**Kick-off: French door refrigerator with freezer drawer and door dispenser**

Families refitting North American kitchens want one full-size refrigerator: fresh food at eye level behind two doors, a freezer drawer below, and water and ice without opening anything. We have nothing to sell them. Plan for 100,000 a year at a factory cost of $650 or less.

**It must fit**
- A cabinet opening 915 mm wide and 1,800 mm high.
- 880 mm at most from back panel to the front of the handles.
- A 115 V, 60 Hz earthed 15 A socket, and a 1/4 in water line at up to 830 kPa.

**It must do**
- At least 600 L gross inside the two compartments.
- Hold 3 °C and −18 °C in a 32 °C room, with no dew on the outside.
- Let a serving tray 500 mm wide pass straight in between the open doors.
- Each door opens 100 degrees or more while the other stays shut.
- The freezer drawer opens 400 mm or more with 20 kg of food, and runs straight when pulled at one end.
- No door or drawer needs more than 70 N to open.
- 25 to 50 mm of finger room behind each handle.
- Each shelf carries 15 kg.
- Water, cubes or crushed ice into glasses up to 230 mm tall, worked with the glass in one hand.

**Safety and service**
- Nothing that a wet hand can reach in normal use carries more than 30 V.
- 160 kg at most. One person must be able to pull it out to clean behind it.
- A door must come off for delivery through a narrow hallway.

Materials, processes and suppliers are open. Show me where you had to trade one target against another.

---

## What the opening leaves us

A case 908 mm wide leaves 3.5 mm a side. With the liner mouth 796 mm wide, the side foam is 52 mm thick at the front and, because the liner tapers, 69 mm at the rear.

Mean sizes give the room:
- Fresh food: 779 × 913 × 650 mm = 462 L.
- Freezer: 779 × 533 × 635 mm = 264 L, less 34 L for the step over the machine bay.
- Together about 690 L.

The load cases:
- **Door:** I allow 30 kg loaded, with its weight 200 mm from the pivot. Over 1 m between pivots that is 294 × 0.2 / 1.0 = 59 N sideways at each.
- **Drawer:** 20 kg at full stroke, pulled at one end.
- **Shelf:** 15 kg on two arms.
- **Ice:** a jammed crusher at full motor torque.

## Five choices that set the layout

| Question | Chosen | Rejected, and why |
|---|---|---|
| What do the doors seal on in the middle? | A bar on the left door that folds away | A fixed post halves the 796 mm mouth, so a 500 mm tray can't enter |
| Where is ice made? | In an insulated room in the left door | In the freezer, whose ceiling is at 660 mm; ice would have to climb to an outlet at 1,233 mm |
| How are two temperatures held? | One evaporator, a fan and a damper | Two evaporators control better, but add a coil, fan and valve against the $650 |
| What keeps the drawer straight? | Two pinions on one bar, on fixed racks | Slides alone: they are 600 mm long but 744 mm apart, so an end pull skews them |
| Door fronts? | Painted steel | Stainless steel, on cost |

## A centre seal that gets out of the way

The bar is 51 mm wide, with a steel face for both doors' magnets. A pin on its top runs in a curved track on the ceiling and folds it about 96 degrees as the left door starts to open. A spring passes its dead point halfway, so it holds the bar folded and helps draw the door shut. A 6 W foil heater keeps the face dry. Warm liquid refrigerant does the same for the freezer's front.

## Doors that hang, seal and come off

Each door stands on a 10 mm pin in a 4 mm hinge plate. At its bolt holes, 294 N × 47 mm / (95 × 4² / 6 mm³) = 55 MPa, low for S235. A 6 mm steel angle behind it carries the load into the side panel. The top pivot is a tube, through which the left door's wires and water pass. A plug and a water union under the hinge cover part when that door comes off.

The 70 N limit sets the magnets. At 30 N/m a door needs (0.977 × 0.41 + 2 × 0.403 × 0.21) × 30 / 0.383 = 45 N at its handle. The drawer has no lever: 2.86 m at 30 N/m would take 86 N, so it gets 20 N/m, or 57 N plus slide friction.

## Cold air, twice

A 120 mm fan draws air up through the evaporator and sends it to the freezer and up a tower to the damper. It comes back through 6 mm slots low in the freezer grille. Fins at 6 mm pitch leave room for frost; the condenser's are at 2 mm. A 250 W heater clears the frost, and an aluminium gutter drains to a tray beside the condenser. The ice room has its own 50 mm fan and two ducts in the left wall, so its cold air doesn't pass through the fresh-food room.

## Ice and water at the glass

An auger feeds a crusher on a 6 N·m gear motor, which gives 6 / 0.0375 = 160 N at the blade tips. A gate swings back to let whole cubes through. They fall down a 52 mm bore past a padded flap. A paddle works the switch, and the glass has 258 mm between grille and funnel. Everything in the doors runs on 12 V or less. Mains stays in the machine bay, in the foam and at the defrost heater, behind a screwed grille.

## Pieces and processes at 100,000 a year

| Pieces | Material | Process, and what it asks |
|---|---|---|
| Case sides, top and floor; door skins | Steel DC01, 0.6 mm | Roll-formed or folded, painted: one thickness, holes clear of bends |
| Liners | ABS | Vacuum-formed: draft, large radii, holes cut afterwards |
| Insulation | Polyurethane | Poured in place: closed rooms, pour holes, vents |
| Door hinges | Steel S235, 3 and 4 mm | Stamped, zinc-plated |
| Hinge covers, caps, dispenser bezel and case, grille | ABS | Injection-moulded: even walls, draft |
| Crispers, bins; baskets | PS; PP | Injection-moulded |
| Rollers, pinions, track | Acetal | Injection-moulded, for sliding |
| Handles | Aluminium A380 | Die-cast, cored from behind |
| Gaskets | PVC | Extruded, mitred, welded into frames |
| Coils | Copper tube, aluminium fins | Bent, stacked, expanded, brazed |
| Blades, auger, ice frame | Stainless 304 | Stamped or bent |

To serve the cost aim, both doors share one top cap and one bottom cap, both coils share one end plate, and one type of 120 mm fan does two jobs.

Bought, among others: compressor, fans, slides, valves, filter, icemaker, gear motor, solenoids, power supply, display, glass and fasteners.

## Order of assembly

1. Weld the case with the warm liquid pipe in it, and paint it; fit liners, ducts and the other foamed-in pipes; close the back and foam.
2. Slide in the machine bay on its base and braze its joints. Fit the evaporator with pressed unions, so no flame comes near the liner.
3. Fit the grille, tower, shelves, slides, middle hinges and drawer.
4. Foam the doors, then fit dispenser and ice works.
5. Hang the left door, pin the folding bar to it, hang the right door, then fit top hinges and covers.

## Check against the brief

The model that follows still has the R-134a circuit; the change to R-600a called for below holds up its release.

| Target | Verdict |
|---|---|
| Opening 915 × 1,800 mm | Met with the doors shut: 908 × 1,772 mm over the hinge covers. Open doors swing out past the case, so they must stand in front of the opening's sides |
| Depth 880 mm | Met: 875 mm, at the drawer handle, whose bow stands out 75 mm. A bow of 95 mm, for looks, would reach 875 + 20 = 895 mm |
| 600 L | Met: about 690 L |
| 500 mm tray | Met: about 550 mm between ice door and door bins, doors fully open |
| Doors 100 degrees | Swing met: 115 degrees. The folding bar's narrow clearance past the shut right door is to be tested; first its tolerances have to be added up, and the bar or its axis changed if they exceed the estimated 0.6 mm |
| Drawer 400 mm, 20 kg | Stroke met: 450 mm. Load to be tested: I estimate 125 N·m with 25 kg, against the slides' 147 N·m |
| Straight running | To be tested |
| 70 N to open | To be tested: 45 N right door, about 60 N each for left door and drawer |
| Finger room 25 to 50 mm | Met: drawer 45 mm in the middle; doors 40 mm in the middle and 26 mm toward the ends. Door handles 8 mm closer in would leave only 18 mm there, and the drawer's deeper bow would leave 65 mm |
| Shelf 15 kg | To be tested: each arm's hook pulls about 75 × 224 / 88 = 190 N |
| 32 °C room, no dew | **Missed:** the estimated 146 W of cooling for a 120 W load holds only for R-134a, which the United States bars. Compressor, charge and cooling have to be worked out for R-600a, then temperatures and dew tested |
| Glass 230 mm | Met for height: 258 mm. One-handed use isn't shown: a 230 mm glass has to push with 10 to 18 N, so a softer spring or a higher pivot must be worked out and tried |
| 115 V, 15 A socket | Met: 450 W / 115 V = 3.9 A running, earthed plug |
| 830 kPa water | Parts rated 1,000 kPa; joints to be tested |
| 30 V within reach | Met at doors and controls: 12 V. To be tested with a probe at the freezer grille: an open air gap of about 32 mm under it would lead toward the sheathed, earthed heater, which can burn a hand. So the grille reaches down to 5 mm above the step, and air returns through 126 slots 6 mm wide, too narrow for a finger: 126 × 190 mm² = 24,000 mm². Airflow and frost there are to be tested |
| 160 kg, pulled out by one person | Estimated 140 kg; rear rollers fitted, but the front feet drag; to be tested, once the pull is worked out. If it is too much for one person, the front needs rollers too |
| Door removal | Met: plug and union part |
| $650 | Not costed, so still open: parts, tooling and assembly have to be priced before release |

The weak spots. The last must change, the thin foam, the folding bar and the paddle's push await the work and tests above, and the others are accepted:
- Only 19 mm of foam remains behind the upper ice-duct elbows.
- The folding bar clears the right door by an estimated 0.6 mm.
- A 230 mm glass meets the paddle only 17 mm below its pivot, so it needs 10 to 18 N. Shorter glasses need less.
- At 43 °C cooling with R-134a falls about 12 W short.
- The 3.2 mm liners are heavy.
- Water comes unchilled, and the freezer has no lamp.
- R-134a is restricted in some markets, and the United States bars it from new household refrigerators. The circuit must change to R-600a: compressor, charge and cooling have to be worked out again, and, because it burns, so must every spark or hot surface that a leak could reach.

design.py (build123d, millimetres) builds the pieces and their assembly, and ends with product, the parts list, where each made piece names the folder of its shop programs. Its other words: bodies: what moves as one, the first standing still; joins: how the copies of a body hold; joints: a tree, each at 0 in the pose drawn; after: joints that move first; holds_by: the pair that keeps a setting, or hand, or load; stops: copies that meet at the end of a range; couples: gears, screws, belts and cables; followers: pushed along until they touch; springs: their two ends; cables: drawn only; order: each copy with the way it comes from, and how far; show: about six seconds of the product at work; pushed: stays until it is moved on; carries: the load of its use; yearly: how many are made in a year; spec: the ratings, loads, sizes and flows of such a product. Part 1 of 6:

FILE: design.py
"""French door refrigerator with a freezer drawer and an ice and water dispenser in the left door."""
from math import asin, cos, degrees, pi, radians, sin, tan

from build123d import *


# Pieces that occur once share the cabinet's origin: on the floor, in the middle of the case's front.
# A rectangle is (left, right, bottom, top) in the plane that it is drawn on.

# Case
SIDE, DEPTH, HEIGHT, SKIRT = 454, 708, 1737, 8  # half the width; SKIRT: sides above the floor
SHEET, BEND = 0.6, 1  # coated steel and its inside bend radius
FLANGE, LAP = 44, 20  # front flange that the gaskets close on; the other flanges
BETWEEN = SIDE - FLANGE - 0.2  # half length of what lies between the front flanges
INSIDE = SIDE - SHEET
PAN_Z, KICK_Z, MULLION = 40, 98, (672, 738)
BAY_Y, BAY_Z, BAY_X = 470, 262, 430  # machine bay
BACK_Z = BAY_Z + 24  # where the rear cover ends and the back panel begins
RAIL_X, RAIL_W, RAIL_T, RAIL_Y = 385, 44, 2.5, (-52, 700)
FOOT_Y, ROLLER_Y, ROLLER_D, AXLE_D = -33, 668, 34, 8
BASE_T, REAR_T = 1, 0.8  # compressor base and brackets; rear cover
BASE_Z = PAN_Z + BASE_T
TOE_WALL, TOE_Y, POD, POD_FRONT, POD_SIDE = 3, -38, 326, (405, -78), -67
TOE_DOME = [(0, 62), (-45, 57), (-80, 40)]  # y and z of three points on its top

# Liners
LINER = 3.2
LINER_DRAFT, LINER_FLANGE, ROOT_R, CORNER_R = 1.5, 22, 12, 18
OPENING = 398
FRESH, FRESH_DEPTH = (750, 1680), 650
FREEZER, FREEZER_DEPTH = (110, 660), 635
STEP_Y, STEP_Z = 405, 310
FOAM_Y = SHEET + LINER
LEAN = tan(radians(LINER_DRAFT))

# Doors and drawer front
FACE, BACK = -85, -13
DOOR_Z, DRAWER_Z, DOOR_GAP = (718, 1745), (68, 705), 4
SKIN_R, RETURN = 2, 14
PIVOT_X, PIVOT_Y, SWING = 428, (FACE + BACK) / 2, 115
CAP_H, CAP_WALL, CAP_STEP, CAP_PLAY = 30, 2.5, 1733, 0.8
PANEL = 1.5  # door liner
PANEL_Y = BACK + PANEL
GASKET_X, MEETING_X, DOOR_SEAL_Z, DRAWER_SEAL_Z = 421, 18, (732, 1709), (85, 675)  # centre lines
GASKET_H, LIP_H = -PANEL_Y, 13  # the lip is drawn free, into what it presses on
BELLOWS = [(-5.5, GASKET_H), (-5.5, 7), (-2.5, 7), (-2.5, 5.5), (-9, 3.5), (-9, 0), (9, 0)]
BELLOWS_ROOM, MAGNET_ROOM = [(-2, 7), (-2, 5.1), (-8.5, 3.1), (-8.5, 1), (8.5, 1)], [(-5, 8), (5, 8), (5, 11), (-5, 11)]
GASKET = ([*BELLOWS, (9, 3.5), (2.5, 5.5), (2.5, 7), (5.5, 7), (5.5, 8.5), (8.8, LIP_H - 0.4), (8.3, LIP_H), (5.5, 9.6), (5.5, GASKET_H)],
          [[*BELLOWS_ROOM, (8.5, 3.1), (2, 5.1), (2, 7)], MAGNET_ROOM])  # outline and chambers
STRIPS = {"Door upright": DOOR_SEAL_Z[1] - DOOR_SEAL_Z[0], "Door cross": GASKET_X - MEETING_X,
          "Drawer upright": DRAWER_SEAL_Z[1] - DRAWER_SEAL_Z[0], "Drawer cross": 2 * GASKET_X}

# Hinges
HINGE_T, MIDDLE_T, HINGE_TOP, HINGE_FOOT, PIN_D, WASHER_T = 3, 4, 712, 687, 10, 2  # plate of the top and of the middle hinges
ANCHOR, BOLT_PITCH = (120, 28, 6), 40
MID_ANCHOR, TOP_ANCHOR = (380, 696.5), (366, 64)
CORNER_ANCHOR, TAP_ROWS = (134, 130, 34), 18  # legs behind the mullion and along the side, and their height
PIVOT_D, PIVOT_WALL, PIVOT_L, NOSE_R = 25, 1.5, 18, 18
STOP_R, STOP_D, STOP_PLATE, STOP_HOLES = 25, 10, (-142, 14, -14, 14), (-60, -130)
COVER_H, COVER_RAMP, COVER_SCREW = (15, 35), (70, 110), (-62, 212)  # low over the door, high over the water union

# Flip mullion on the left door
FLIP_AXIS, FLIP_BAR, FLIP_Z, FLIP_WALL, FLIP_FOLD = (-30, 10), (6, 57), (752, 1662), 2, 96.2  # FLIP_BAR: its two edges, from the axis
FLIP_HINGE_Z, FLIP_HINGE_T, FLIP_LUG, SIDE_DRAFT = (1000, 1560), 1.5, 6, 3
FLIP_HOOKS, FLIP_SPRING_D, FLIP_SPRING_WIRE = ((-5, -5), (36, 0)), 8, 1  # on the hinge and in the bar; the spring passes the axis at half the fold
GUIDE_PIN, GUIDE_PIN_D, TRACK_R, TRACK_W = 24, 6, 25, 6.8  # from the axis; the track is a quarter circle
GUIDE_PLAN, GUIDE_H = (-45, 30, -30, 9.5), 16

# Handles
DOOR_HANDLE, HANDLE_X, HANDLE_Z = 930, 45, 1233
DRAWER_HANDLE, DRAWER_HANDLE_Z = 810, 649
HANDLE_W, HANDLE_WALL, HANDLE_END_R = {DOOR_HANDLE: 30, DRAWER_HANDLE: 35}, 3.6, 14  # only the drawer's has rounded ends
HANDLE_BOW = {DOOR_HANDLE: (62, 57, 100), DRAWER_HANDLE: (75, 60, 85)}  # how far it stands out in the middle and at the knees; from end to knee
HAND_ROOM = {DOOR_HANDLE: (40, 26, 100), DRAWER_HANDLE: (45, 42, 115)}  # the same, for its back
HANDLE_FOOT, STUD_IN = 55, 38
BOND = 0.5  # elastic glue beside the grip, which grows more with warmth than the handle
STUD_D, STUD_H, NECK_D, NECK_Z, STUD_THREAD, STUD_PLAY = 10, 14, 8.2, 7, 9, 4
STUD_PLATE = (100, 44, 6)

# Dispenser
WALL = 2.5
BEZEL, BEZEL_Y, ARCH = (-403, -70, 929, 1337), -97, 6
WINDOW = (-386, -311, 1138, 1322)
KEY_X, KEY_W, KEY_H = -348.5, 75, 17
KEY_PLAY, TACT_TRAVEL = 0.3, 0.25
KEY_Z = [950.5 + 31.5 * k for k in range(6)]
LENS_W, LENS_H, LENS_UP = 29, 5, 12.5
RECESS_X, RECESS_W, RECESS_Z, RECESS_Y, ROOF = -195, 196, (951, 1303), 18, 31
FUNNEL_Z, FUNNEL_WALL, FUNNEL_DRAFT = 1233, 2, 5
FUNNEL = [(25, -116), (26, -110), (40, -95), (40, -80), (34, -37), (16, -3)]  # half of its top: the rib, a facet, and the side round to the rear
RAMP_Y, RAMP = -59, 18  # the funnel's floor ends over the paddle's face, and rises to the rear
PADDLE_W, PADDLE_Y, PADDLE_D, PADDLE_Z, PADDLE_BEVEL, PADDLE_SWING = 73, -59, 6, (1121, 1231.5), 40, 8
PADDLE_PIN, EAR_X, EAR_T = (-47, 1222), 22, 4
SPRING_X, FINGER_Z, SPRING_Z, POST_H = 14, 1190, 1150, 59.8  # spring, switch and stop, behind the paddle
TRAY_H, TRAY_NOSE, TRAY_FRONT, TRAY_DROP, DECK_H = 12, 19, 63, 9, 11
CUTOUT, CASE_SPLIT, CASE_Y = (-395, -78, 938, 1332), -312, (-50, 45)
KEYBOARD, KEYBOARD_Y, BOARD_T = (-388, -309, 941, 1128), -85, 1.6
KEYBOARD_HOLES = [(KEY_X + x, z + 15.75) for x in (-30, 30) for z in KEY_Z[::2]]
CHUTE_D, CHUTE_WALL, CHUTE_END, CHUTE_LEAN, SPOUT_D, SPOUT_Y = 56, 2, (-40, 1295), 42, 5, -104
FLAP_HINGE, FLAP_SWING, FLAP_PAD, RIB_T = (34, -32), 75, 6, 1.8  # the hinge, from the middle of the chute's end
CONDUIT_D, CONDUIT_WALL, CONDUIT_FOOT, CASE_PORT = 25, 1.5, (-296, -58), (-262, -68)
SWITCH_D, SWITCH_OUT, SWITCH_STROKE = 12, 18, 8

# Ice room in the left door
BULGE, BULGE_Y = (-387, -42, 905, 1670), 73
ICE_ROOM, ICE_COVER, ICE_COVER_Y, ICE_LINING = (-350, -97, 1372, 1635), (-372, -75, 1350, 1656), (76, 200), 22
ICE_HINGE, ICE_HINGE_Z, ICE_HINGE_T, ICE_SWING, CATCH = (-65, 81), (1430, 1580), 1.5, 110, (-320, 1338)
ICE_EAR_L = 18  # the ice door's ears reach past their pins, as heels
ICE_BIN, ICE_BIN_Z, BIN_WALL, BIN_SLOPE, BIN_FEET = (-331, -108, -9.5, 170), (1397, 1540), 2, 30, (-4, 110)
TROUGH_END, TROUGH_R, OVERHANG, OUTLET_D = -218.5, 36, (1484, 22), 66  # the bin reaches over the crusher: height and slope of its floor there
AUGER, MOTOR_X, FRAME_T, MOTOR_PORT = (35, 1435), -174, 1.5, (-125, 1450)
CRUSHER_L, BLADE_R, BLADE_T, BLADE_PITCH, BLADE_Z = 41, 38, 3, 15, 6  # lengths along the shaft are from the motor's face
CRUSHER_BOSSES, GATE_HINGE, GATE_SWING = [(32, -32), (38, 39.5), (-59.5, 39.5)], (-42, 36), 20  # toward the front, and up, from the shaft
WIRE_PORT, FILL_TIP, FILL_D, FILL_WALL, FILL_L, FILL_SLOPE = (-130, 1590), (-280, 22, 1600), 10, 1, 58, 15
PORT_Y, PORT_Z, PORT_D, PORT_L, PORT_X = 39, (1590, 1450), 40, 44, (-390.5, -377.5)  # air in and out; the sleeves of door and freezer grille
WALL_DUCT, DUCT_DEEP, DUCT_FOOT, ELBOW_SEAT = (52, 22, 1.5), 24, (533, 585), 24
ELBOW_TOP = WALL_DUCT[1] / 2 + 2.2 - DUCT_DEEP

# Storage
LADDER_X, LADDER_Z, LADDER_T, LADDER_H, SLOT_PITCH, SLOT_X = (-325, 0, 325), (1000, 1560), 2, 16, 40, 10
SHELF_X, SHELF_W, SHELF_Y = 172.5, 335, (205, 615)
SHELVES = [(-SHELF_X, 1160), (-SHELF_X, 1400), (SHELF_X, 1200), (SHELF_X, 1440)]
SUPPORT_X, SUPPORT_Y, SUPPORT_TOP, RUNNER_Z, RUNNER_T = (-340, 0, 340), (140, 500), 910, 892, 3.5
CRISPER_X, CRISPER_H, CRISPER_OUT = 170, 122, 300
DYKES, DYKE_Z, DYKE_Y = ((46, 86), (350, 390)), (905, 1660), 72
BIN_X, BIN_W, BIN_Y, BIN_H, BIN_Z = 218, 228, 108, 90, (1030, 1210, 1390, 1570)
LEDGE, LEDGE_Y, LEDGE_DROP, BIN_PEG, BIN_PEG_D = (116, 150, 26), 62, 1.6, (127, 39), 5.4  # formed in the dykes, from the bin's middle and rim
SLIDE_X, SLIDE_Y, SLIDE_Z, SLIDE_T, SLIDE_WALL, STROKE = 372, (20, 620), 430, 19, 2, 450
ARM_T, ARM_TOP, ARM_BOLT_X, ARM_BOLT_Z, SPACER_T = 2.5, 470, 381, (280, 440), 1.6
KEYHOLE, KEYHOLE_DROP = 12.5, 2.6
ARM_X, ARM_Y, RACK_W = SLIDE_X - SLIDE_T, BACK + SPACER_T, SLIDE_T - 4
MODULE, TEETH, PINION = 2.5, 18, (485, 372)
BASKET, BASKET_FLOOR = (-346, 346, 34, 386), 135

# Cooling
TUBE_D, TUBE_WALL, SOCKET_D, SOCKET_WALL, TUBE_PITCH, SOCKET = 7.94, 0.7, 10, 1, 30, 10  # 5/16 in tube, in sockets
FIN, FIN_T, TUBE_HOLE, PIPE_R = (60, 130), 0.2, 7.9, 20
EVAPORATOR, EVAPORATOR_FINS = (597, 430), (86, 6)  # y and z of its middle; count and pitch
CONDENSER, CONDENSER_FINS = (-140, 575, 130), (64, 2)
PLATE_T, PLATE_H, PLATE_FOOT, STUB, HEATER_DROP, HEATER_D, HEATER_BARB, FINGER_L = 1, 166, 38, 18, 75, 8.5, 0.35, 28
PASSES = [(x, y) for x in (-15, 15) for y in (-45, -15, 15, 45)]
DRAIN_Y, UNIONS, UNION_Y, UNION_L = EVAPORATOR[0], ((305, 560), (330, 530)), 612, 30  # where capillary and suction pipe meet the evaporator
DROPS = {"suction": (400, 610), "capillary": (-325, 555), "loop in": (-205, 610), "loop out": (-285, 610)}  # where the foamed-in pipes come down into the bay
COMPRESSOR, MOUNT_PITCH, MOUNT_H, SLEEVE_H = (170, 585), (165, 101.6), 15, 25.5
GRILLE, GRILLE_Y, SHROUD_Y, SHROUD_Z, FAN_Z = (-342, 342, 345, 624), 502, 565, 400, 557
DUCT_D, DUCT_WALL, SUPPLY, SUPPLY_Z, RETURN_DUCT, RETURN_Z = 50, 2, (160, 535), (629, 797), (150, 75), (652, 757)
TOWER_W, TOWER_Z, TOWER_Y, TOWER_RIM, DAMPER_Z = 200, (790, 1634), 620, FRESH_DEPTH - 2, 1590
CONTROL_BOX, CONTROL_H, MAIN_BOARD, MAIN_AT = (-368, -198, 482, 692), 50, (150, 95), (-283, 634, BASE_Z + 10)
MAIN_PLUGS = {"mains": (-52, 38), "supply": (-35, 38), "compressor": (-18, 38), "heater": (-1, 38), "12 V": (22, -40), "door": (38, -40), "ice fan": (-20, -40),
              **{name: (20 + 10 * k, 40) for k, name in enumerate(("fan 1", "fan 2", "lamp", "damper", "valve"))},
              **{name: (67, 25 - 10 * k) for k, name in enumerate(("sensor 1", "sensor 2", "sensor 3", "switch 1", "switch 2", "switch 3"))}}
KEY_PLUGS = {"door": (-321, 1112), "display": (-376, 1112), "icemaker": (-317, 1075), "motor": (-317, 1060), "flap": (-317, 1050), "ice valve": (-317, 1040),
             "valve": (-317, 1018), "fill heater": (-317, 1008), "mullion heater": (-317, 998), "paddle": (-317, 988), "sensor": (-317, 978), "cubes": (-317, 956)}
MAIN_HOLES = [(x, y) for x in (-69, 69) for y in (-41.5, 41.5)]

PILOT, CLEAR = 3.2, 4.8  # for 4.2 mm tapping screws
BOSS, BOSS_FOOT, BOSS_HOLE = (8.5, 18), (18, 1.5), 7  # foamed in behind thin walls, for screws to bite in
GROMMET_HOLE, GROMMET_BEAD = 20, (21.6, 2.4)
POUR_D, CAP_POUR = 24, (-220, 100)  # holes that the foam is shot through, in the back and in the caps of doors and drawer
UP, DOWN, LEFT, RIGHT, FORE, AFT = (0, 0, 1), (0, 0, -1), (-1, 0, 0), (1, 0, 0), (0, -1, 0), (0, 1, 0)
BOTH = (-1, 1)
STANDING = (Align.CENTER, Align.CENTER, Align.MIN)


def level(z):
    return Plane.XY.offset(z)


def front(y):
    """Drawn in x and z; heights rise toward the user."""
    return Plane.XZ.offset(-y)


def flank(x):
    """Drawn in y and z; heights rise to the right."""
    return Plane.YZ.offset(x)


def at(x, y, z, way):
    """The place of a screw or hole: a point on the work, and the way out of it."""
    return Location(Plane((x, y, z), z_dir=way))


def grow(rect, by):
    return rect[0] - by, rect[1] + by, rect[2] - by, rect[3] + by


def about(x, y, width, height):
    return x - width / 2, x + width / 2, y - height / 2, y + height / 2


def prism(plane, outline, height, r=0, draft=0, edge=0):
    """A rectangle, polygon or face, extruded with draft; r rounds its corners and edge its far rim."""
    with BuildSketch() as sketch:
        if isinstance(outline, Sketch):
            add(outline)
        elif isinstance(outline, tuple):
            with Locations((outline[0], outline[2])):
                Rectangle(outline[1] - outline[0], outline[3] - outline[2], align=Align.MIN)
        else:
            Polygon(*outline, align=None)
        if r:
            fillet(sketch.vertices(), r)
    base, paper = Plane(plane.origin, plane.x_dir, plane.z_dir * height), Face.make_rect(5000, 5000)
    face = (paper - (paper - base.to_local_coords(plane * sketch.sketch.face()))).face()  # the side that the draft rises from
    solid = Solid.extrude_taper(face, (0, 0, abs(height)), draft) if draft else Solid.extrude(face, (0, 0, abs(height)))
    return base * (solid.fillet(edge, solid.faces().sort_by(Axis.Z)[-1].edges()) if edge else solid)


def block(x0, x1, y0, y1, z0, z1):
    return prism(level(z0), (x0, x1, y0, y1), z1 - z0)


def hollow(plane, rect, height, wall, r, edge, draft=1):
    """The room inside a tub."""
    return prism(plane, grow(rect, -wall), height - wall * height / abs(height), max(r - wall, 1), draft, max(edge - wall, 0.4))


def tub(plane, rect, height, wall, r, edge, draft=1):
    """A drafted shell with its mouth on the plane."""
    return prism(plane, rect, height, r, draft, edge) - hollow(plane, rect, height, wall, r, edge, draft)


def peg(plane, x, y, d, height, draft=1):
    """A round boss or core pin, d across on the plane."""
    base = Plane(plane.from_local_coords((x, y)), z_dir=plane.z_dir * height)
    if not draft:
        return Solid.make_cylinder(d / 2, abs(height), base)
    return Solid.make_cone(d / 2, d / 2 - abs(height) * tan(radians(draft)), abs(height), base)


def holes(places, d, depth=5):
    return [(place, d, depth) for place in places]


def bores(pattern):
    """The tools that cut a list of holes; each starts clear of a sloping face."""
    return [place * Pos(Z=-depth) * Solid.make_cylinder(d / 2, depth + (d / 3 if d > 10 else 0.2)) for place, d, depth in pattern]


def folded(plane, points, length, t=SHEET, r=BEND):
    """Sheet bent along a line of points; the metal lies to the left of the line."""
    p = [Vector(q) for q in points]
    left = [Vector(0, 0, t).cross((b - a).normalized()) for a, b in zip(p, p[1:])]
    turns = [a.cross(b).Z > 0 for a, b in zip(left, left[1:])]
    q = [p[0] + left[0], *(c + a + b for c, a, b in zip(p[1:], left, left[1:])), p[-1] + left[-1]]
    with BuildSketch() as section:
        with BuildLine():
            FilletPolyline(*p, radius=[r + t * turn for turn in turns])
            FilletPolyline(*q, radius=[r + t * (not turn) for turn in turns])
            Line(p[0], q[0])
            Line(p[-1], q[-1])
        make_face()
    return prism(plane, section.sketch, length)


def pipe(points, d, wall, r):
    """Tube or wire bent along a line of points."""
    with BuildPart() as part:
        with BuildLine() as path:
            FilletPolyline(*points, radius=r)
        with BuildSketch(Plane(points[0], z_dir=Vector(points[1]) - Vector(points[0]))):
            Circle(d / 2)
            if wall:
                Circle(d / 2 - wall, mode=Mode.SUBTRACT)
        sweep(path=path.wire())
    return part.part


def tube(d, wall, length):
    with BuildPart() as part:
        Cylinder(d / 2, length, align=STANDING)
        Hole(d / 2 - wall)
    return part.part


def slant_tube(d, wall, length, angle):
    """A tube whose upper end is cut at an angle, rising toward +y."""
    with BuildPart() as part:
        add(tube(d, wall, length + d))
        split(bisect_by=Plane((0, 0, length), z_dir=(0, -sin(radians(angle)), cos(radians(angle)))), keep=Keep.BOTTOM)
    return part.part


def root_edges(part, plane, rect):
    """The edges on a plane that lie inside a rectangle: where a wall rises from a flange."""
    ends = lambda edge: [plane.to_local_coords(edge @ k) for k in (0, 0.5, 1)]
    return [e for e in part.edges() if all(abs(p.Z) < 1e-4 and rect[0] < p.X < rect[1] and rect[2] < p.Y < rect[3] for p in ends(e))]


# ---- Places of screws and holes

def wall_at(y):
    """How far a liner's wall has leaned in at depth y."""
    return (y - SHEET) * LEAN


def on_ceiling(x, y):
    return Pos(x, y, FRESH[1] - wall_at(y)) * Rot(180 - LINER_DRAFT, 0, 0)


def on_floor(x, y):
    return Pos(x, y, FRESH[0] + wall_at(y)) * Rot(LINER_DRAFT, 0, 0)


def on_wall(s, y, z):
    return at(s * (OPENING - wall_at(y)), y, z, (-s, -LEAN, 0))


def on_roof(y):
    return Pos(RECESS_X, y, RECESS_Z[1] - (y - BEZEL_Y) * tan(radians(ROOF))) * Rot(-ROOF, 0, 0)


def lifted(places, by):
    return [place * Pos(Z=by) for place in places]


def behind(places, by):
    """The places on the far side of a wall, facing the other way."""
    return [place * Pos(Z=-by) * Rot(180, 0, 0) for place in places]


MID_BOLTS = [at(s * MID_ANCHOR[0] + k * BOLT_PITCH / 2, 0, MID_ANCHOR[1], FORE) for s in BOTH for k in BOTH]
TOP_BOLTS = [at(s * TOP_ANCHOR[0], TOP_ANCHOR[1] + k * BOLT_PITCH / 2, HEIGHT, UP) for s in BOTH for k in BOTH]
HINGE_COVER_SCREWS = [at(s * (PIVOT_X + COVER_SCREW[0]), PIVOT_Y + COVER_SCREW[1], HEIGHT, UP) for s in BOTH]
DOOR_SWITCHES = [at(-250, 0, 1726, FORE), at(250, 0, 1726, FORE), at(-250, 0, 699, FORE)]
TOE_SCREWS = [at(s * 250, 0, 67, FORE) for s in BOTH]
BASE_BOLTS = [at(s * RAIL_X, y, PAN_Z, UP) for s in BOTH for y in (490, 620)]
REAR_SCREWS = [at(x, DEPTH, z, AFT) for z in (BAY_Z + 12, PAN_Z + 14) for x in (-380, 0, 380)]
CORD_ENTRY, WATER_PORT = at(-320, DEPTH, 115, AFT), at(325, DEPTH, 85, AFT)
RISERS, HINGE_PORTS = [at(x, 688, BAY_Z, DOWN) for x in (-245, 420)], [at(-TOP_ANCHOR[0], 140, HEIGHT, UP)]  # wires and water run in the foam
POUR_PORTS = [at(s * 400, DEPTH + SHEET, z, AFT) for s in BOTH for z in (700, 1300)]
VENTS = [at(x, DEPTH + SHEET, z, AFT) for x in (-300, 0, 300) for z in (500, 1000, 1500)]
EARTH_STUD, CASE_EARTHS = at(-185, 696, BASE_Z, UP), [at(-360, 688, BAY_Z, DOWN), at(-170, DEPTH, BACK_Z + 10, AFT)]  # the last one bonds the back panel
MOUNTS = [at(COMPRESSOR[0] + i * MOUNT_PITCH[0] / 2, COMPRESSOR[1] + k * MOUNT_PITCH[1] / 2, BASE_Z, UP) for i in BOTH for k in BOTH]

BRACKET_X = CONDENSER[0] + PLATE_FOOT
BRACKET_PORT = at(BRACKET_X, 688, 88, LEFT)
BRACKET_SCREWS = [at(BRACKET_X + 20, CONDENSER[1] + s * 75, BASE_Z, UP) for s in BOTH]
DRIP_SCREW = at(-5, 505, BASE_Z, UP)
POWER_SUPPLY = Pos(MAIN_AT[0], 535, BASE_Z + 2)
SUPPLY_SCREWS = [POWER_SUPPLY * at(i * 37, k * 31, -2 - BASE_T, DOWN) for i in BOTH for k in BOTH]

STOP_SCREWS = [at(s * (PIVOT_X + x), PIVOT_Y, DOOR_Z[0] - MIDDLE_T, DOWN) for s in BOTH for x in STOP_HOLES]
LID_SCREWS = [at(x, 578, BASE_Z + CONTROL_H, UP) for x in (CONTROL_BOX[0] + 14, CONTROL_BOX[1] - 14)]
INLET_VALVE, VALVE_Z = Pos(WATER_PORT.position.X, 670, BASE_Z), 1300
DOOR_VALVE = Pos(-270, CASE_Y[1], VALVE_Z - 28) * Rot(90, 0, 0)
LAMP, FILTER = on_ceiling(0, 300), on_ceiling(310, 500) * Rot(0, 0, 90)
SERVICE_PORTS = [at(-22, FRESH_DEPTH, 1625, FORE), at(310, FRESH_DEPTH, 1632, FORE), at(200, FREEZER_DEPTH, 560, FORE)]
LADDER_SCREWS = [at(x + s * 29, FRESH_DEPTH, z, FORE) for x in LADDER_X for s, z in ((-1, LADDER_Z[0] + 20), (1, LADDER_Z[0] + 20), (-1, LADDER_Z[1] - 20), (1, LADDER_Z[1] - 20))]
TOWER_WELLS = (950, 1500)
TOWER_SCREWS = [at(SUPPLY[0], FRESH_DEPTH, z, FORE) for z in TOWER_WELLS]
SUPPORT_SCREWS = [on_floor(x + s * 10, y) for x in SUPPORT_X for s, y in ((-1, SUPPORT_Y[0] + 40), (1, SUPPORT_Y[1] - 40))]
HOLDER_SCREWS = [on_wall(s, y, z) for s in BOTH for y, z in ((70, 332), (70, 470), (150, 470), (360, 332), (490, 470))]
RAIL_SCREWS = [at(s * SLIDE_X, y, SLIDE_Z - 7, (-s, 0, 0)) for s in BOTH for y in (50, 170, 490)]
ARM_SCREWS = [at(s * ARM_X, y, SLIDE_Z + 7, (-s, 0, 0)) for s in BOTH for y in (80, 400)]
ARM_BOLTS = [at(s * ARM_BOLT_X, PANEL_Y, z, AFT) for s in BOTH for z in ARM_BOLT_Z]
GRILLE_SCREWS = [at(s * 352, FREEZER_DEPTH, z, FORE) for s in BOTH for z in (365, 545)]
SHROUD_SCREWS = [at(s * 290, SHROUD_Y, z, FORE) for s in BOTH for z in (442, 590)]
ICE_FRAME_SCREWS = [at(x, PANEL_Y, z, AFT) for x, z in ((-315, 1597), (-245, 1597), (-236, 1412))]
ICE_HINGES = [Pos(*ICE_HINGE, ICE_HINGE_Z[0]), Pos(*ICE_HINGE, ICE_HINGE_Z[1] + 5.5) * Rot(0, 180, 0)]  # one under and one over the ears of the ice door
ICE_HINGE_FOOT = [at(0, BULGE_Y - ICE_HINGE[1], z, AFT) for z in (-14, -36)]
ICE_HINGE_SCREWS = [hinge * screw for hinge in ICE_HINGES for screw in ICE_HINGE_FOOT]
MOTOR, MOTOR_TAPS = Location(Plane((MOTOR_X, *AUGER), x_dir=FORE, z_dir=LEFT)), [Pos(x, y) for x in (-35, 13) for y in (-15, 15)]
MOTOR_SCREWS = [MOTOR * tap for tap in MOTOR_TAPS]
FILL_TUBE = Pos(*FILL_TIP) * Rot(90 - FILL_SLOPE, 0, 0)  # it falls toward the tray, and drains after each fill
BEZEL_SCREWS = [at(RECESS_X + x, RECESS_Y, z, FORE) for x, z in ((-60, 962), (60, 962), (SPRING_X, 1207))]
PADDLE_SWITCH, SPRING_SEAT = (at(RECESS_X + SPRING_X, RECESS_Y, z, FORE) for z in (FINGER_Z, SPRING_Z))
CHUTE = Pos(RECESS_X, *CHUTE_END) * Rot(-CHUTE_LEAN, 0, 0)
CHUTE_L = (ICE_ROOM[2] + 5 - CHUTE_END[1]) / cos(radians(CHUTE_LEAN))
CHUTE_HOLE = holes([CHUTE * Pos(Z=CHUTE_L + 24)], CHUTE_D + 0.2, CHUTE_L + 12)
FLAP = Pos((CHUTE * Pos(*FLAP_HINGE)).position) * Rot(0, 0, 0.5) * Rot(-CHUTE_LEAN, 0, 0)  # square to the drafted rib
SOLENOID, SOLENOID_TAPS = FLAP * Location(Plane((0, 0, 0), AFT, LEFT)), [Pos(s * 9) for s in BOTH]
GATE = MOTOR * Pos(*GATE_HINGE)
SOLENOID_SCREWS = [place * tap * Pos(Z=t) for place, t in ((SOLENOID, RIB_T + 0.1), (GATE, FRAME_T)) for tap in SOLENOID_TAPS]
CRUSHER_SCREWS = [MOTOR * at(x, y, 0, DOWN) for x, y in CRUSHER_BOSSES]
FLIP, FLIP_HINGES = Pos(*FLIP_AXIS), [Pos(*FLIP_AXIS, z) * Rot(0, 0, SIDE_DRAFT) for z in FLIP_HINGE_Z]
FLIP_REACH = (FLIP_AXIS[0] - BULGE[1]) * cos(radians(SIDE_DRAFT)) + (FLIP_AXIS[1] - PANEL_Y) * sin(radians(SIDE_DRAFT))  # from the bulge's side to the axis
FLIP_FOOT, FLIP_LEAD = [at(-FLIP_REACH, -2.5, z, RIGHT) for z in (-17, -37)], FLIP_HINGES[1] * at(-FLIP_REACH, -2.5, 18, RIGHT)
FLIP_SCREWS = [hinge * screw for hinge in FLIP_HINGES for screw in FLIP_FOOT]
GUIDE, GUIDE_WELLS = on_ceiling(0, FLIP_AXIS[1]), [Pos(x, -19) for x in (-28, 14)]
GUIDE_SCREWS = [GUIDE * well for well in GUIDE_WELLS]
CONDUIT_ENDS = Vector(*CONDUIT_FOOT, CUTOUT[3] - 6), Vector(-PIVOT_X, PIVOT_Y, DOOR_Z[1] - CAP_H)
CONDUIT_RUN = CONDUIT_ENDS[1] - CONDUIT_ENDS[0]
CONDUIT, CONDUIT_SLANT = Location(Plane(CONDUIT_ENDS[0], CONDUIT_RUN.cross(Vector(UP)), CONDUIT_RUN)), CONDUIT_RUN.get_angle(Vector(UP))
DUCT_RUN = (DUCT_FOOT[0] - PORT_Y) / (PORT_Z[0] - DUCT_FOOT[1])
DUCT_ENDS = [(on_wall(-1, PORT_Y, z), on_wall(-1, PORT_Y + (z - DUCT_FOOT[1]) * DUCT_RUN, DUCT_FOOT[1])) for z in PORT_Z]  # supply and return of the ice room
DUCT_L = [(a.position - b.position).length - 2 * ELBOW_SEAT for a, b in DUCT_ENDS]
ELBOWS = [Location(Plane(a.position, (b.position - a.position).cross(Plane(a).z_dir), Plane(a).z_dir)) for ends in DUCT_ENDS for a, b in (ends, ends[::-1])]
DUCTS = [elbow * Pos(0, ELBOW_SEAT, -DUCT_DEEP) * Rot(-90, 0, 0) for elbow in ELBOWS[::2]]
PORT_SLEEVES, FAN_SLEEVE = [at(PORT_X[0], PORT_Y, z, RIGHT) for z in PORT_Z], at(PORT_X[1], *DUCT_FOOT, RIGHT)
ICE_FAN = Location(Plane((GRILLE[0] + WALL + (FREEZER_DEPTH - DUCT_FOOT[0]) * tan(radians(1)), *DUCT_FOOT), UP, (1, tan(radians(1)), 0)))  # inside the grille's wall
ICE_FAN_SCREWS, SHROUD_PORT = [ICE_FAN * at(s * 20, s * 20, -WALL, DOWN) for s in BOTH], at(-312, SHROUD_Y, 535, FORE)
DOOR_HANDLES = [Pos(s * HANDLE_X, FACE, HANDLE_Z) * Rot(90, 0, 90) for s in BOTH]
DRAWER_HANDLE_AT = Pos(0, FACE, DRAWER_HANDLE_Z) * Rot(90, 0, 0)
STUDS = [place * Pos(s * (length / 2 - STUD_IN)) for place, length in zip([*DOOR_HANDLES, DRAWER_HANDLE_AT], (DOOR_HANDLE, DOOR_HANDLE, DRAWER_HANDLE)) for s in BOTH]

# A coil is drawn with its tubes along z, their open ends up and its feet toward +x
EVAPORATOR_AT = Location(Plane((0, *EVAPORATOR), x_dir=AFT, z_dir=RIGHT))
CONDENSER_AT = Location(Plane(CONDENSER, x_dir=RIGHT, z_dir=AFT))
EVAPORATOR_L, CONDENSER_L = (count * pitch / 2 + 2 for count, pitch in (EVAPORATOR_FINS, CONDENSER_FINS))  # half, to the end plates
PLATE_HOLES = [(y, 10) for y in (-60, 60)]
COIL_SCREWS = [place * at(PLATE_FOOT, y, s * (half + z), LEFT) for place, half in ((EVAPORATOR_AT, EVAPORATOR_L), (CONDENSER_AT, CONDENSER_L)) for s in BOTH for y, z in PLATE_HOLES]
FANS = [Pos(0, SHROUD_Y + BASE_T, FAN_Z) * Rot(-90, 0, 0), Pos(BRACKET_X + BASE_T + 25, *CONDENSER[1:]) * Rot(0, -90, 0)]
FAN_SCREWS = [fan * at(i * 52.5, k * 52.5, z, way) for fan, z, way in zip(FANS, (-BASE_T, 25 + BASE_T), (DOWN, UP)) for i in BOTH for k in BOTH]


def ears(place, pitch):
    return [place * Pos(s * pitch / 2) for s in BOTH]


VALVE_SCREWS, LAMP_SCREWS, FILTER_SCREWS = ears(INLET_VALVE, 50) + ears(DOOR_VALVE, 50), ears(LAMP, 324), ears(FILTER, 220)
AIR_HOLES = [SUPPLY, *[(s * RETURN_DUCT[0], RETURN_DUCT[1]) for s in BOTH]]
DRAIN_D, CAPILLARY_D = 16.2, 2
FRESH_SCREWS, FREEZER_SCREWS = LADDER_SCREWS + TOWER_SCREWS + SUPPORT_SCREWS + LAMP_SCREWS + FILTER_SCREWS + GUIDE_SCREWS, GRILLE_SCREWS + COIL_SCREWS[:4] + HOLDER_SCREWS
CABINET_BOSSES = lifted(FRESH_SCREWS + FREEZER_SCREWS, -LINER) + lifted(TOE_SCREWS + REAR_SCREWS[:3] + HINGE_COVER_SCREWS, -SHEET)
DOOR_SCREWS = ICE_FRAME_SCREWS + ICE_HINGE_SCREWS + FLIP_SCREWS
DOOR_BOSSES = lifted(ICE_FRAME_SCREWS + ICE_HINGE_SCREWS, -PANEL) + lifted(FLIP_SCREWS, -PANEL * (1 + sin(radians(SIDE_DRAFT)))) + lifted(VALVE_SCREWS[2:], -WALL)
FRESH_HOLES = (holes(FRESH_SCREWS, BOSS_HOLE) + holes(SERVICE_PORTS[:2], 18) + holes([at(x, y, FRESH[0] + wall_at(y), UP) for x, y in AIR_HOLES], DUCT_D + 0.2)
               + holes(ELBOWS[::2], PORT_D + 0.2))
FREEZER_HOLES = (holes(FREEZER_SCREWS, BOSS_HOLE) + holes(SERVICE_PORTS[2:], 18) + holes([at(x, y, FREEZER[1] - wall_at(y), DOWN) for x, y in AIR_HOLES], DUCT_D + 0.2)
                 + holes(ELBOWS[1::2], PORT_D + 0.2) + holes([at(0, DRAIN_Y, STEP_Z + wall_at(DRAIN_Y - STEP_Y) + 0.5, UP)], DRAIN_D, 6)
                 + [(at(x, FREEZER_DEPTH, z, FORE), d, 5) for (x, z), d in zip(UNIONS, (2.5, 8.5))])
FOAM_HOLES = (holes([at(x, y, FRESH[0] + 14, UP) for x, y in AIR_HOLES], DUCT_D + 0.2, 128) + holes([at(0, DRAIN_Y, STEP_Z + 4, UP)], DRAIN_D, 55) + holes(CASE_EARTHS, 7.4, 12) + holes(CASE_EARTHS, 15.4, 1.8)
              + holes(DOOR_SWITCHES, 15, 26) + holes(MID_BOLTS + TOP_BOLTS, 6.5, 10) + holes(RISERS + HINGE_PORTS, GROMMET_BEAD[0] + 0.4, 3.4) + holes(ELBOWS, PORT_D + 3.4, -ELBOW_TOP))


def boss_body():
    """A foot, a square stem, and four wings that keep it from turning in the foam."""
    with BuildPart() as part:
        add([prism(level(0), about(0, 0, BOSS_FOOT[0], BOSS_FOOT[0]), -BOSS_FOOT[1]), prism(level(0), about(0, 0, BOSS[0], BOSS[0]), -BOSS[1], draft=1)])
        add([prism(level(0), about(0, 0, *size), 1 - BOSS[1], draft=0.5) for size in ((17, 1.6), (1.6, 17))])
    return part.part


def foamed_in(places):
    body = boss_body() + prism(level(0), about(0, 0, BOSS_FOOT[0], BOSS_FOOT[0]), 0.5)
    return [place * body for place in places]


def make_screw_boss():
    with BuildPart() as part:
        add([boss_body(), peg(level(0), 0, 0, BOSS_HOLE + 0.08, SHEET, 0)])
        add(peg(level(SHEET), 0, 0, PILOT + 0.3, -BOSS[1] - SHEET, 0.6), mode=Mode.SUBTRACT)
    return part.part


# ---- Case

def make_side_panel():
    height = HEIGHT - SKIRT
    with BuildPart() as part:
        add(folded(level(-height / 2), [(-FLANGE, 0), (0, 0), (0, DEPTH), (-LAP, DEPTH)], height))
    return part.part


def make_top_panel():
    with BuildPart() as part:
        add(folded(flank(-BETWEEN), [(DEPTH, HEIGHT - LAP), (DEPTH, HEIGHT), (0, HEIGHT), (0, HEIGHT - FLANGE)], 2 * BETWEEN))
        add(folded(front(DEPTH - LAP), [(INSIDE, HEIGHT - LAP), (INSIDE, HEIGHT), (-INSIDE, HEIGHT), (-INSIDE, HEIGHT - LAP)], DEPTH - LAP - FOAM_Y))
        add(block(*grow((-INSIDE, INSIDE, 0, DEPTH), -SHEET - BEND), HEIGHT - SHEET, HEIGHT))
        add(bores(holes(TOP_BOLTS, 7) + holes(HINGE_COVER_SCREWS, BOSS_HOLE) + holes(DOOR_SWITCHES[:2], SWITCH_D) + holes(HINGE_PORTS, GROMMET_HOLE)), mode=Mode.SUBTRACT)
    return part.part


def make_back_panel():  # bonded onto the rear flanges once the liners are in
    half, rim = SIDE - 5, DEPTH + 7.5
    with BuildPart() as part:
        add(folded(level(BACK_Z), [(8 - half, rim), (-half, rim), (-half, DEPTH), (half, DEPTH), (half, rim), (half - 8, rim)], HEIGHT - BACK_Z - 3))
        add(bores(holes(POUR_PORTS, POUR_D) + holes(VENTS, 2) + holes(lifted(CASE_EARTHS[1:], SHEET), 4.5)), mode=Mode.SUBTRACT)
    return part.part


def make_floor_pan():
    step = [(BAY_Y, PAN_Z), (BAY_Y, BAY_Z)]
    edge = INSIDE - SHEET - BEND
    with BuildPart() as part:
        add(folded(flank(-BETWEEN), [(0, KICK_Z), (0, PAN_Z), *step, (DEPTH, BAY_Z), (DEPTH, BACK_Z + LAP)], 2 * BETWEEN))
        add(folded(flank(-edge), [(SHEET + BEND, PAN_Z), *step, (DEPTH - SHEET - BEND, BAY_Z)], 2 * edge))
        add(folded(front(BAY_Y - 10), [(INSIDE, PAN_Z - LAP), (INSIDE, PAN_Z + SHEET), (-INSIDE, PAN_Z + SHEET), (-INSIDE, PAN_Z - LAP)], BAY_Y - 20))
        add(bores(holes(TOE_SCREWS + REAR_SCREWS[:3], BOSS_HOLE) + holes(RISERS, GROMMET_HOLE) + holes(CASE_EARTHS, 4.5) + holes([at(0, DRAIN_Y, BAY_Z, DOWN)], DRAIN_D + 3)), mode=Mode.SUBTRACT)
        add([prism(level(BAY_Z), (x - 6, x + 6, y - 6, y + 62), SHEET, r=3) for x, y in DROPS.values()], mode=Mode.SUBTRACT)  # taped over once the pipes are through
    return part.part


def make_mullion():
    with BuildPart() as part:
        add(prism(front(0), (FLANGE - SIDE, SIDE - FLANGE, *MULLION), -SHEET, r=1))
        add(bores(holes(MID_BOLTS, 7) + holes(DOOR_SWITCHES[2:], SWITCH_D)), mode=Mode.SUBTRACT)
    return part.part


def tapped_plate(size, pattern):
    with BuildPart() as part:
        add(prism(level(0), about(0, 0, *size[:2]), size[2], r=4))
        if pattern:
            add(bores(pattern), mode=Mode.SUBTRACT)  # M6
    return part.part


ARM_PITCH = ARM_BOLT_Z[1] - ARM_BOLT_Z[0]
ARM_ANCHOR = (ARM_PITCH + 60, *ANCHOR[1:])
HINGE_TAPS, ARM_TAPS = (holes(ears(Pos(Z=ANCHOR[2]), pitch), 6, ANCHOR[2]) for pitch in (BOLT_PITCH, ARM_PITCH))
STUD_TAP, COUNTERSINK = holes([at(0, 0, 0, DOWN)], 6, STUD_PLATE[2]), 7


def make_hinge_anchor(pattern=HINGE_TAPS):
    return tapped_plate(ANCHOR, pattern)


CORNER_TAPS = holes([at(bolt.position.X - INSIDE, 0, s * TAP_ROWS / 2, FORE) for bolt in MID_BOLTS[2:] for s in BOTH], 6, ANCHOR[2])


def make_corner_anchor(pattern=CORNER_TAPS):  # takes the door's weight round the corner into the side panel; a row of holes for each side
    across, along, height = CORNER_ANCHOR
    with BuildPart() as part:
        add(folded(level(-height / 2), [(-across, 0), (0, 0), (0, along)], height, ANCHOR[2], ANCHOR[2]))
        if pattern:
            add(bores(pattern), mode=Mode.SUBTRACT)  # M6
    return part.part


def make_arm_anchor(pattern=ARM_TAPS):
    return tapped_plate(ARM_ANCHOR, pattern)


def make_stud_plate(pattern=STUD_TAP):
    plate = tapped_plate(STUD_PLATE, pattern)
    return plate - peg(level(0), 0, 0, COUNTERSINK, 1, 45) if pattern else plate


def make_base_rail():
    half = RAIL_W / 2
    with BuildPart() as part:
        add(folded(front(RAIL_Y[1]), [(half, SKIRT), (half, PAN_Z), (-half, PAN_Z), (-half, SKIRT)], RAIL_Y[1] - RAIL_Y[0], RAIL_T, RAIL_T))
        add(bores(holes([at(0, FOOT_Y, PAN_Z, UP)], 11) + holes([Pos(RAIL_X) * p for p in BASE_BOLTS[:2]], 7)), mode=Mode.SUBTRACT)
        add(bores(holes([at(half, ROLLER_Y, ROLLER_D / 2, RIGHT)], AXLE_D + 0.5, RAIL_W)), mode=Mode.SUBTRACT)
    return part.part

def room(span, depth, skin, margin, full=0):
    """The forming tool of a cabinet liner, grown by skin, on a plate with a margin; full fills out its roundings."""
    low, high, rear = span[0] - skin, span[1] + skin, depth + skin
    floor = [(rear, low + wall_at(rear))]
    if span == FREEZER:
        floor = [(STEP_Y + skin, low + wall_at(STEP_Y)), (STEP_Y + skin, STEP_Z - skin), (rear, STEP_Z - skin + wall_at(rear - STEP_Y))]
    corners = [(-10, low + wall_at(-10)), *floor, (rear, high - wall_at(rear)), (-10, high - wall_at(-10))]
    with BuildSketch() as profile:
        with BuildLine():
            FilletPolyline(*corners, radius=[CORNER_R + 2 + (full - skin if k == 1 and span == FREEZER else skin - full) for k in range(len(corners) - 2)])
            Line(corners[0], corners[-1])
        make_face()
    plan = [(s * (OPENING + skin - wall_at(y)), y) for s, y in ((-1, -10), (1, -10), (1, DEPTH), (-1, DEPTH))]
    mouth = (-OPENING, OPENING, *span)
    with BuildPart() as part:
        add(prism(flank(-SIDE), profile.sketch, 2 * SIDE))
        add(prism(level(0), plan, HEIGHT), mode=Mode.INTERSECT)
        fillet([e for e in part.edges() if abs(e.center().X) > OPENING / 2 and e.center().Y > 0], CORNER_R + skin - full)
        add(prism(front(SHEET + skin), grow(mouth, margin), 30))
        fillet(root_edges(part, front(SHEET + skin), grow(mouth, 10)), ROOT_R - skin + full)
    return part.part


def liner(span, depth, pattern):
    with BuildPart() as part:
        add(room(span, depth, LINER, LINER_FLANGE))
        add(room(span, depth, 0, 2 * LINER_FLANGE), mode=Mode.SUBTRACT)
        add(bores(pattern), mode=Mode.SUBTRACT)
    return part.part


def make_fresh_liner():
    return liner(FRESH, FRESH_DEPTH, FRESH_HOLES)


def make_freezer_liner():
    return liner(FREEZER, FREEZER_DEPTH, FREEZER_HOLES)


MID_ANCHORS = [Pos(s * INSIDE, SHEET, MID_ANCHOR[1] + TAP_ROWS / 2) * Rot(0, 90 - 90 * s, 0) for s in BOTH]
TOP_ANCHORS = [Pos(s * TOP_ANCHOR[0], TOP_ANCHOR[1], HEIGHT - SHEET) * Rot(180, 0, 90) for s in BOTH]


def make_cabinet_foam():  # rigid polyurethane, poured round plugs that keep the passages open
    rear, low, roof, top = DEPTH - SHEET, PAN_Z + SHEET, BAY_Z + SHEET, HEIGHT - SHEET
    with BuildPart() as part:
        add(prism(flank(-INSIDE), [(FOAM_Y, low), (BAY_Y - SHEET, low), (BAY_Y - SHEET, roof), (rear, roof), (rear, top), (FOAM_Y, top)], 2 * INSIDE))
        across = part.edges().filter_by(Axis.X)
        chamfer([e for e in across if e.center().Y > FOAM_Y + 1 and (e.center().Y > BAY_Y or e.center().Z < roof - 1)], 1.2)
        add(block(LAP - SIDE, SIDE - LAP, rear, DEPTH, BACK_Z + LAP, HEIGHT - LAP))
        for s in BOTH:  # the top's flanges and the rear bends of the sides
            add(block(*about(s * INSIDE, DEPTH / 2, 2.4, DEPTH), HEIGHT - LAP, HEIGHT), mode=Mode.SUBTRACT)
            add(block(*about(s * INSIDE, DEPTH, 2.4, 4), BAY_Z, HEIGHT), mode=Mode.SUBTRACT)
        add(foamed_in(CABINET_BOSSES), mode=Mode.SUBTRACT)
        add([room(span, depth, LINER, LINER_FLANGE, 1) for span, depth in ((FRESH, FRESH_DEPTH), (FREEZER, FREEZER_DEPTH))], mode=Mode.SUBTRACT)
        add([place * prism(level(0), about(0, 0, ANCHOR[0] + 1, ANCHOR[1] + 1), ANCHOR[2]) for place in TOP_ANCHORS], mode=Mode.SUBTRACT)
        (across, along, height), t = CORNER_ANCHOR, ANCHOR[2]
        corner = prism(level(-height / 2 - 0.5), [(-across, 0), (0, 0), (0, along), (-t, along), (-t, 2 * t), (-2 * t, t), (-across, t)], height + 1)
        add([place * corner for place in MID_ANCHORS], mode=Mode.SUBTRACT)
        add([place * elbow_body(-0.2) for place in ELBOWS] + [place * duct_body(length) for place, length in zip(DUCTS, DUCT_L)], mode=Mode.SUBTRACT)
        for path, d, r in ((SUCTION_PATH, TUBE_D, PIPE_R), (CAPILLARY_PATH, CAPILLARY_D + 0.4, PIPE_R), (LOOP_PATH, LOOP_D, LOOP_R)):
            add(pipe(path, d, 0, r), mode=Mode.SUBTRACT)
        add(bores(FOAM_HOLES), mode=Mode.SUBTRACT)
    return part.part


def make_compressor_base():
    with BuildPart() as part:
        add(folded(flank(-BETWEEN), [(BAY_Y + 2, PAN_Z + 35), (BAY_Y + 2, PAN_Z), (DEPTH, PAN_Z), (DEPTH, PAN_Z + 25)], 2 * BETWEEN, BASE_T))
        add(bores(holes(BRACKET_SCREWS + VALVE_SCREWS[:2] + REAR_SCREWS[3:] + [DRIP_SCREW], PILOT) + holes(lifted(BASE_BOLTS, BASE_T), 7)), mode=Mode.SUBTRACT)
        add(bores(holes(MOUNTS, 6.6) + holes(SUPPLY_SCREWS, 3.6) + holes([EARTH_STUD], 4.5)), mode=Mode.SUBTRACT)
    return part.part


def make_rear_cover():
    with BuildPart() as part:
        add(prism(front(DEPTH), (-BAY_X, BAY_X, PAN_Z + 2, BACK_Z - 2), -REAR_T, r=5))
        with BuildSketch(front(DEPTH)):
            with Locations((-205, 160), (205, 160)):
                with GridLocations(70, 16, 3, 10):
                    SlotOverall(60, 8)  # air in at the left, out at the right
        extrude(amount=-REAR_T, mode=Mode.SUBTRACT)
        add(CORD_ENTRY * (peg(level(0), 0, 0, 14, REAR_T, 0) & block(-8, 8, -6.3, 6.3, 0, REAR_T)), mode=Mode.SUBTRACT)  # two flats keep the cord from twisting
        add(bores(holes(lifted(REAR_SCREWS, REAR_T), CLEAR) + holes([WATER_PORT], GROMMET_HOLE)), mode=Mode.SUBTRACT)
    return part.part


def make_roller():
    r, bore = ROLLER_D / 2, AXLE_D / 2 + 0.2
    half = [(bore, 0), (r, 0), (r - 0.2, 11), (r - 3, 11), (r - 3.3, 1.5), (7.3, 1.5), (6.8, 19), (bore + 0.15, 19)]
    with BuildPart() as part:
        with BuildSketch(Plane.XZ):
            Polygon(*half, align=None)
            mirror(about=Plane.XZ)
        revolve()
    return part.part


AXLE_L, AXLE_HEAD, AXLE_GROOVE = RAIL_W + 5, (13, 2.5), (7, RAIL_W + 0.8, 1)


def make_roller_pin():
    with BuildPart() as part:
        Cylinder(AXLE_D / 2, AXLE_L, align=STANDING)
        chamfer(part.edges().sort_by(Axis.Z)[-1], 0.5)
        add(peg(level(0), 0, 0, AXLE_HEAD[0], -AXLE_HEAD[1], 0))
        with Locations((0, 0, AXLE_GROOVE[1])):
            add(tube(AXLE_D + 2, (AXLE_D + 2 - AXLE_GROOVE[0]) / 2, AXLE_GROOVE[2]), mode=Mode.SUBTRACT)
    return part.part


def toe_body(inset):
    """A straight kick strip between two rounded pods, under a top that arches down toward the front."""
    with BuildSketch() as plan:
        with BuildLine():
            Polyline((POD, TOE_Y), (0, TOE_Y), (0, 20), (SIDE, 20), (SIDE, POD_SIDE))
            ThreePointArc((SIDE, POD_SIDE), POD_FRONT, (POD, TOE_Y))
        make_face()
        mirror(about=Plane.YZ)
        if inset:
            offset(amount=-inset, kind=Kind.INTERSECTION)
    dome = Edge.make_three_point_arc(*TOE_DOME)
    with BuildPart() as part:
        add(prism(level(SKIRT), plan.sketch, 70, draft=1))
        add(peg(flank(-SIDE - 1), dome.arc_center.X, dome.arc_center.Y, 2 * (dome.radius - inset), 2 * SIDE + 2, 0), mode=Mode.INTERSECT)
    return part.part


TOE_HOLES = holes(lifted(TOE_SCREWS, 3), CLEAR)


def make_toe_cover(pattern=TOE_HOLES):
    with BuildPart() as part:
        add(toe_body(0))
        add(toe_body(TOE_WALL), mode=Mode.SUBTRACT)
        for screw in TOE_SCREWS:  # ears behind the drawer
            add(prism(level(TOE_DOME[0][1] - 2), about(screw.position.X, -1.5, 30, 3), 14, draft=1))
        split(bisect_by=front(0))
        add(bores(pattern), mode=Mode.SUBTRACT)
    return part.part


# ---- Hinges: drawn for the right door, about its pivot

def handed(piece, s):
    return piece if s > 0 else piece.mirror(Plane.YZ)


def middle_hinge(s):
    bolts = [at(MID_ANCHOR[0] - PIVOT_X + k * BOLT_PITCH / 2, -PIVOT_Y, MID_ANCHOR[1], AFT) for k in BOTH]
    stop = Rot(0, 0, SWING + 180)
    nose = [(stop * Pos(r, STOP_D / 2)).position for r in (13, 29)]
    outline = [(-85, 60), (-85, 32), (-15, 12), (-15, -8), (-2, -16), *[(p.X, p.Y) for p in nose], (24, -20), (24, 60)]
    with BuildPart() as part:
        add(folded(flank(-90), [(-PIVOT_Y, HINGE_FOOT), (-PIVOT_Y, HINGE_TOP), (-30, HINGE_TOP)], 120, MIDDLE_T, MIDDLE_T))
        add(prism(level(HINGE_FOOT), outline, 30, r=2), mode=Mode.INTERSECT)
        add(bores(holes(bolts, 7) + holes([at(0, 0, HINGE_TOP, UP)], 8.2)), mode=Mode.SUBTRACT)
    return handed(part.part, s)


def make_left_middle_hinge():
    return middle_hinge(-1)


def make_right_middle_hinge():
    return middle_hinge(1)


PIN_PROFILE = [(0, -MIDDLE_T), (4, -MIDDLE_T), (4, 0), (PIN_D / 2, 0), (PIN_D / 2, 23), (PIN_D / 2 - 1, 24), (0, 24)]


def make_hinge_pin():
    with BuildPart() as part:
        with BuildSketch(Plane.XZ):
            Polygon(*PIN_PROFILE, align=None)
        revolve()
    return part.part


def make_door_stop():  # under the door: it turns on the hinge pin, and its own pin meets the hinge's nose
    with BuildPart() as part:
        add(prism(level(0), STOP_PLATE, MIDDLE_T, r=6))
        Hole(PIN_D / 2 + 0.3)
        with Locations((-STOP_R, 0)):
            Hole(STOP_D / 2 + 0.1)
        with Locations(*[(x, 0) for x in STOP_HOLES]):
            Hole(CLEAR / 2)
    return part.part


def gooseneck(rear):
    """The plan of a top hinge; the neck lets the door's corner swing past."""
    r = NOSE_R
    with BuildSketch() as plan:
        Polygon((r, -r), (r, r), (-r, r), (-r, 1), (-51, 1), (-51, 52), (-40, 66), (-40, rear), (-84, rear), (-84, -r), align=None)
        corners = plan.vertices()
        fillet([v for v in corners if v.X < 0 and v.Y != r], 4)
        fillet([v for v in plan.vertices() if abs(v.X) == abs(v.Y) == r], 12)
    return plan.sketch


def make_top_hinge():
    with BuildPart() as part:
        add(prism(level(0), gooseneck(150), HINGE_T))
        Hole(PIVOT_D / 2 + 0.1)
        with Locations(*[(TOP_ANCHOR[0] - PIVOT_X, TOP_ANCHOR[1] - PIVOT_Y + k * BOLT_PITCH / 2) for k in BOTH]):
            Hole(3.5)
    return part.part


def make_top_pivot():  # hollow, for wires and water
    return tube(PIVOT_D, PIVOT_WALL, PIVOT_L)


def hinge_cover(s):
    (low, high), plan = COVER_H, gooseneck(COVER_SCREW[1] + 15)
    roof = lambda k: prism(flank(-100), [(-30, 0), (240, 0), (240, high - k), (COVER_RAMP[1], high - k), (COVER_RAMP[0], low - k), (-30, low - k)], 130)
    outside, inside = (prism(level(0), offset(plan, 3 - k), high, draft=1) & roof(k) for k in (0, 2))
    with BuildPart() as part:
        add(outside - inside)
        add(peg(level(high - 1), *COVER_SCREW, 14, 1 - high))
        add([peg(level(high), *COVER_SCREW, 10, 2 - high), peg(level(0), *COVER_SCREW, CLEAR, 2, 0)], mode=Mode.SUBTRACT)
    return handed(part.part, s)


def make_left_hinge_cover():
    return hinge_cover(-1)


def make_right_hinge_cover():
    return hinge_cover(1)


# ---- Doors and drawer front

DOORS = {"left": (-SIDE, -DOOR_GAP, *DOOR_Z), "right": (DOOR_GAP, SIDE, *DOOR_Z), "drawer": (-SIDE, SIDE, *DRAWER_Z)}
DOOR_STUDS = {"left": STUDS[:2], "right": STUDS[2:4], "drawer": STUDS[4:]}
HALF_CAP = (BACK - FACE) / 2 - SHEET
CAP = (DOOR_GAP + SHEET + CAP_PLAY - PIVOT_X, INSIDE - CAP_PLAY - PIVOT_X, -HALF_CAP, HALF_CAP)
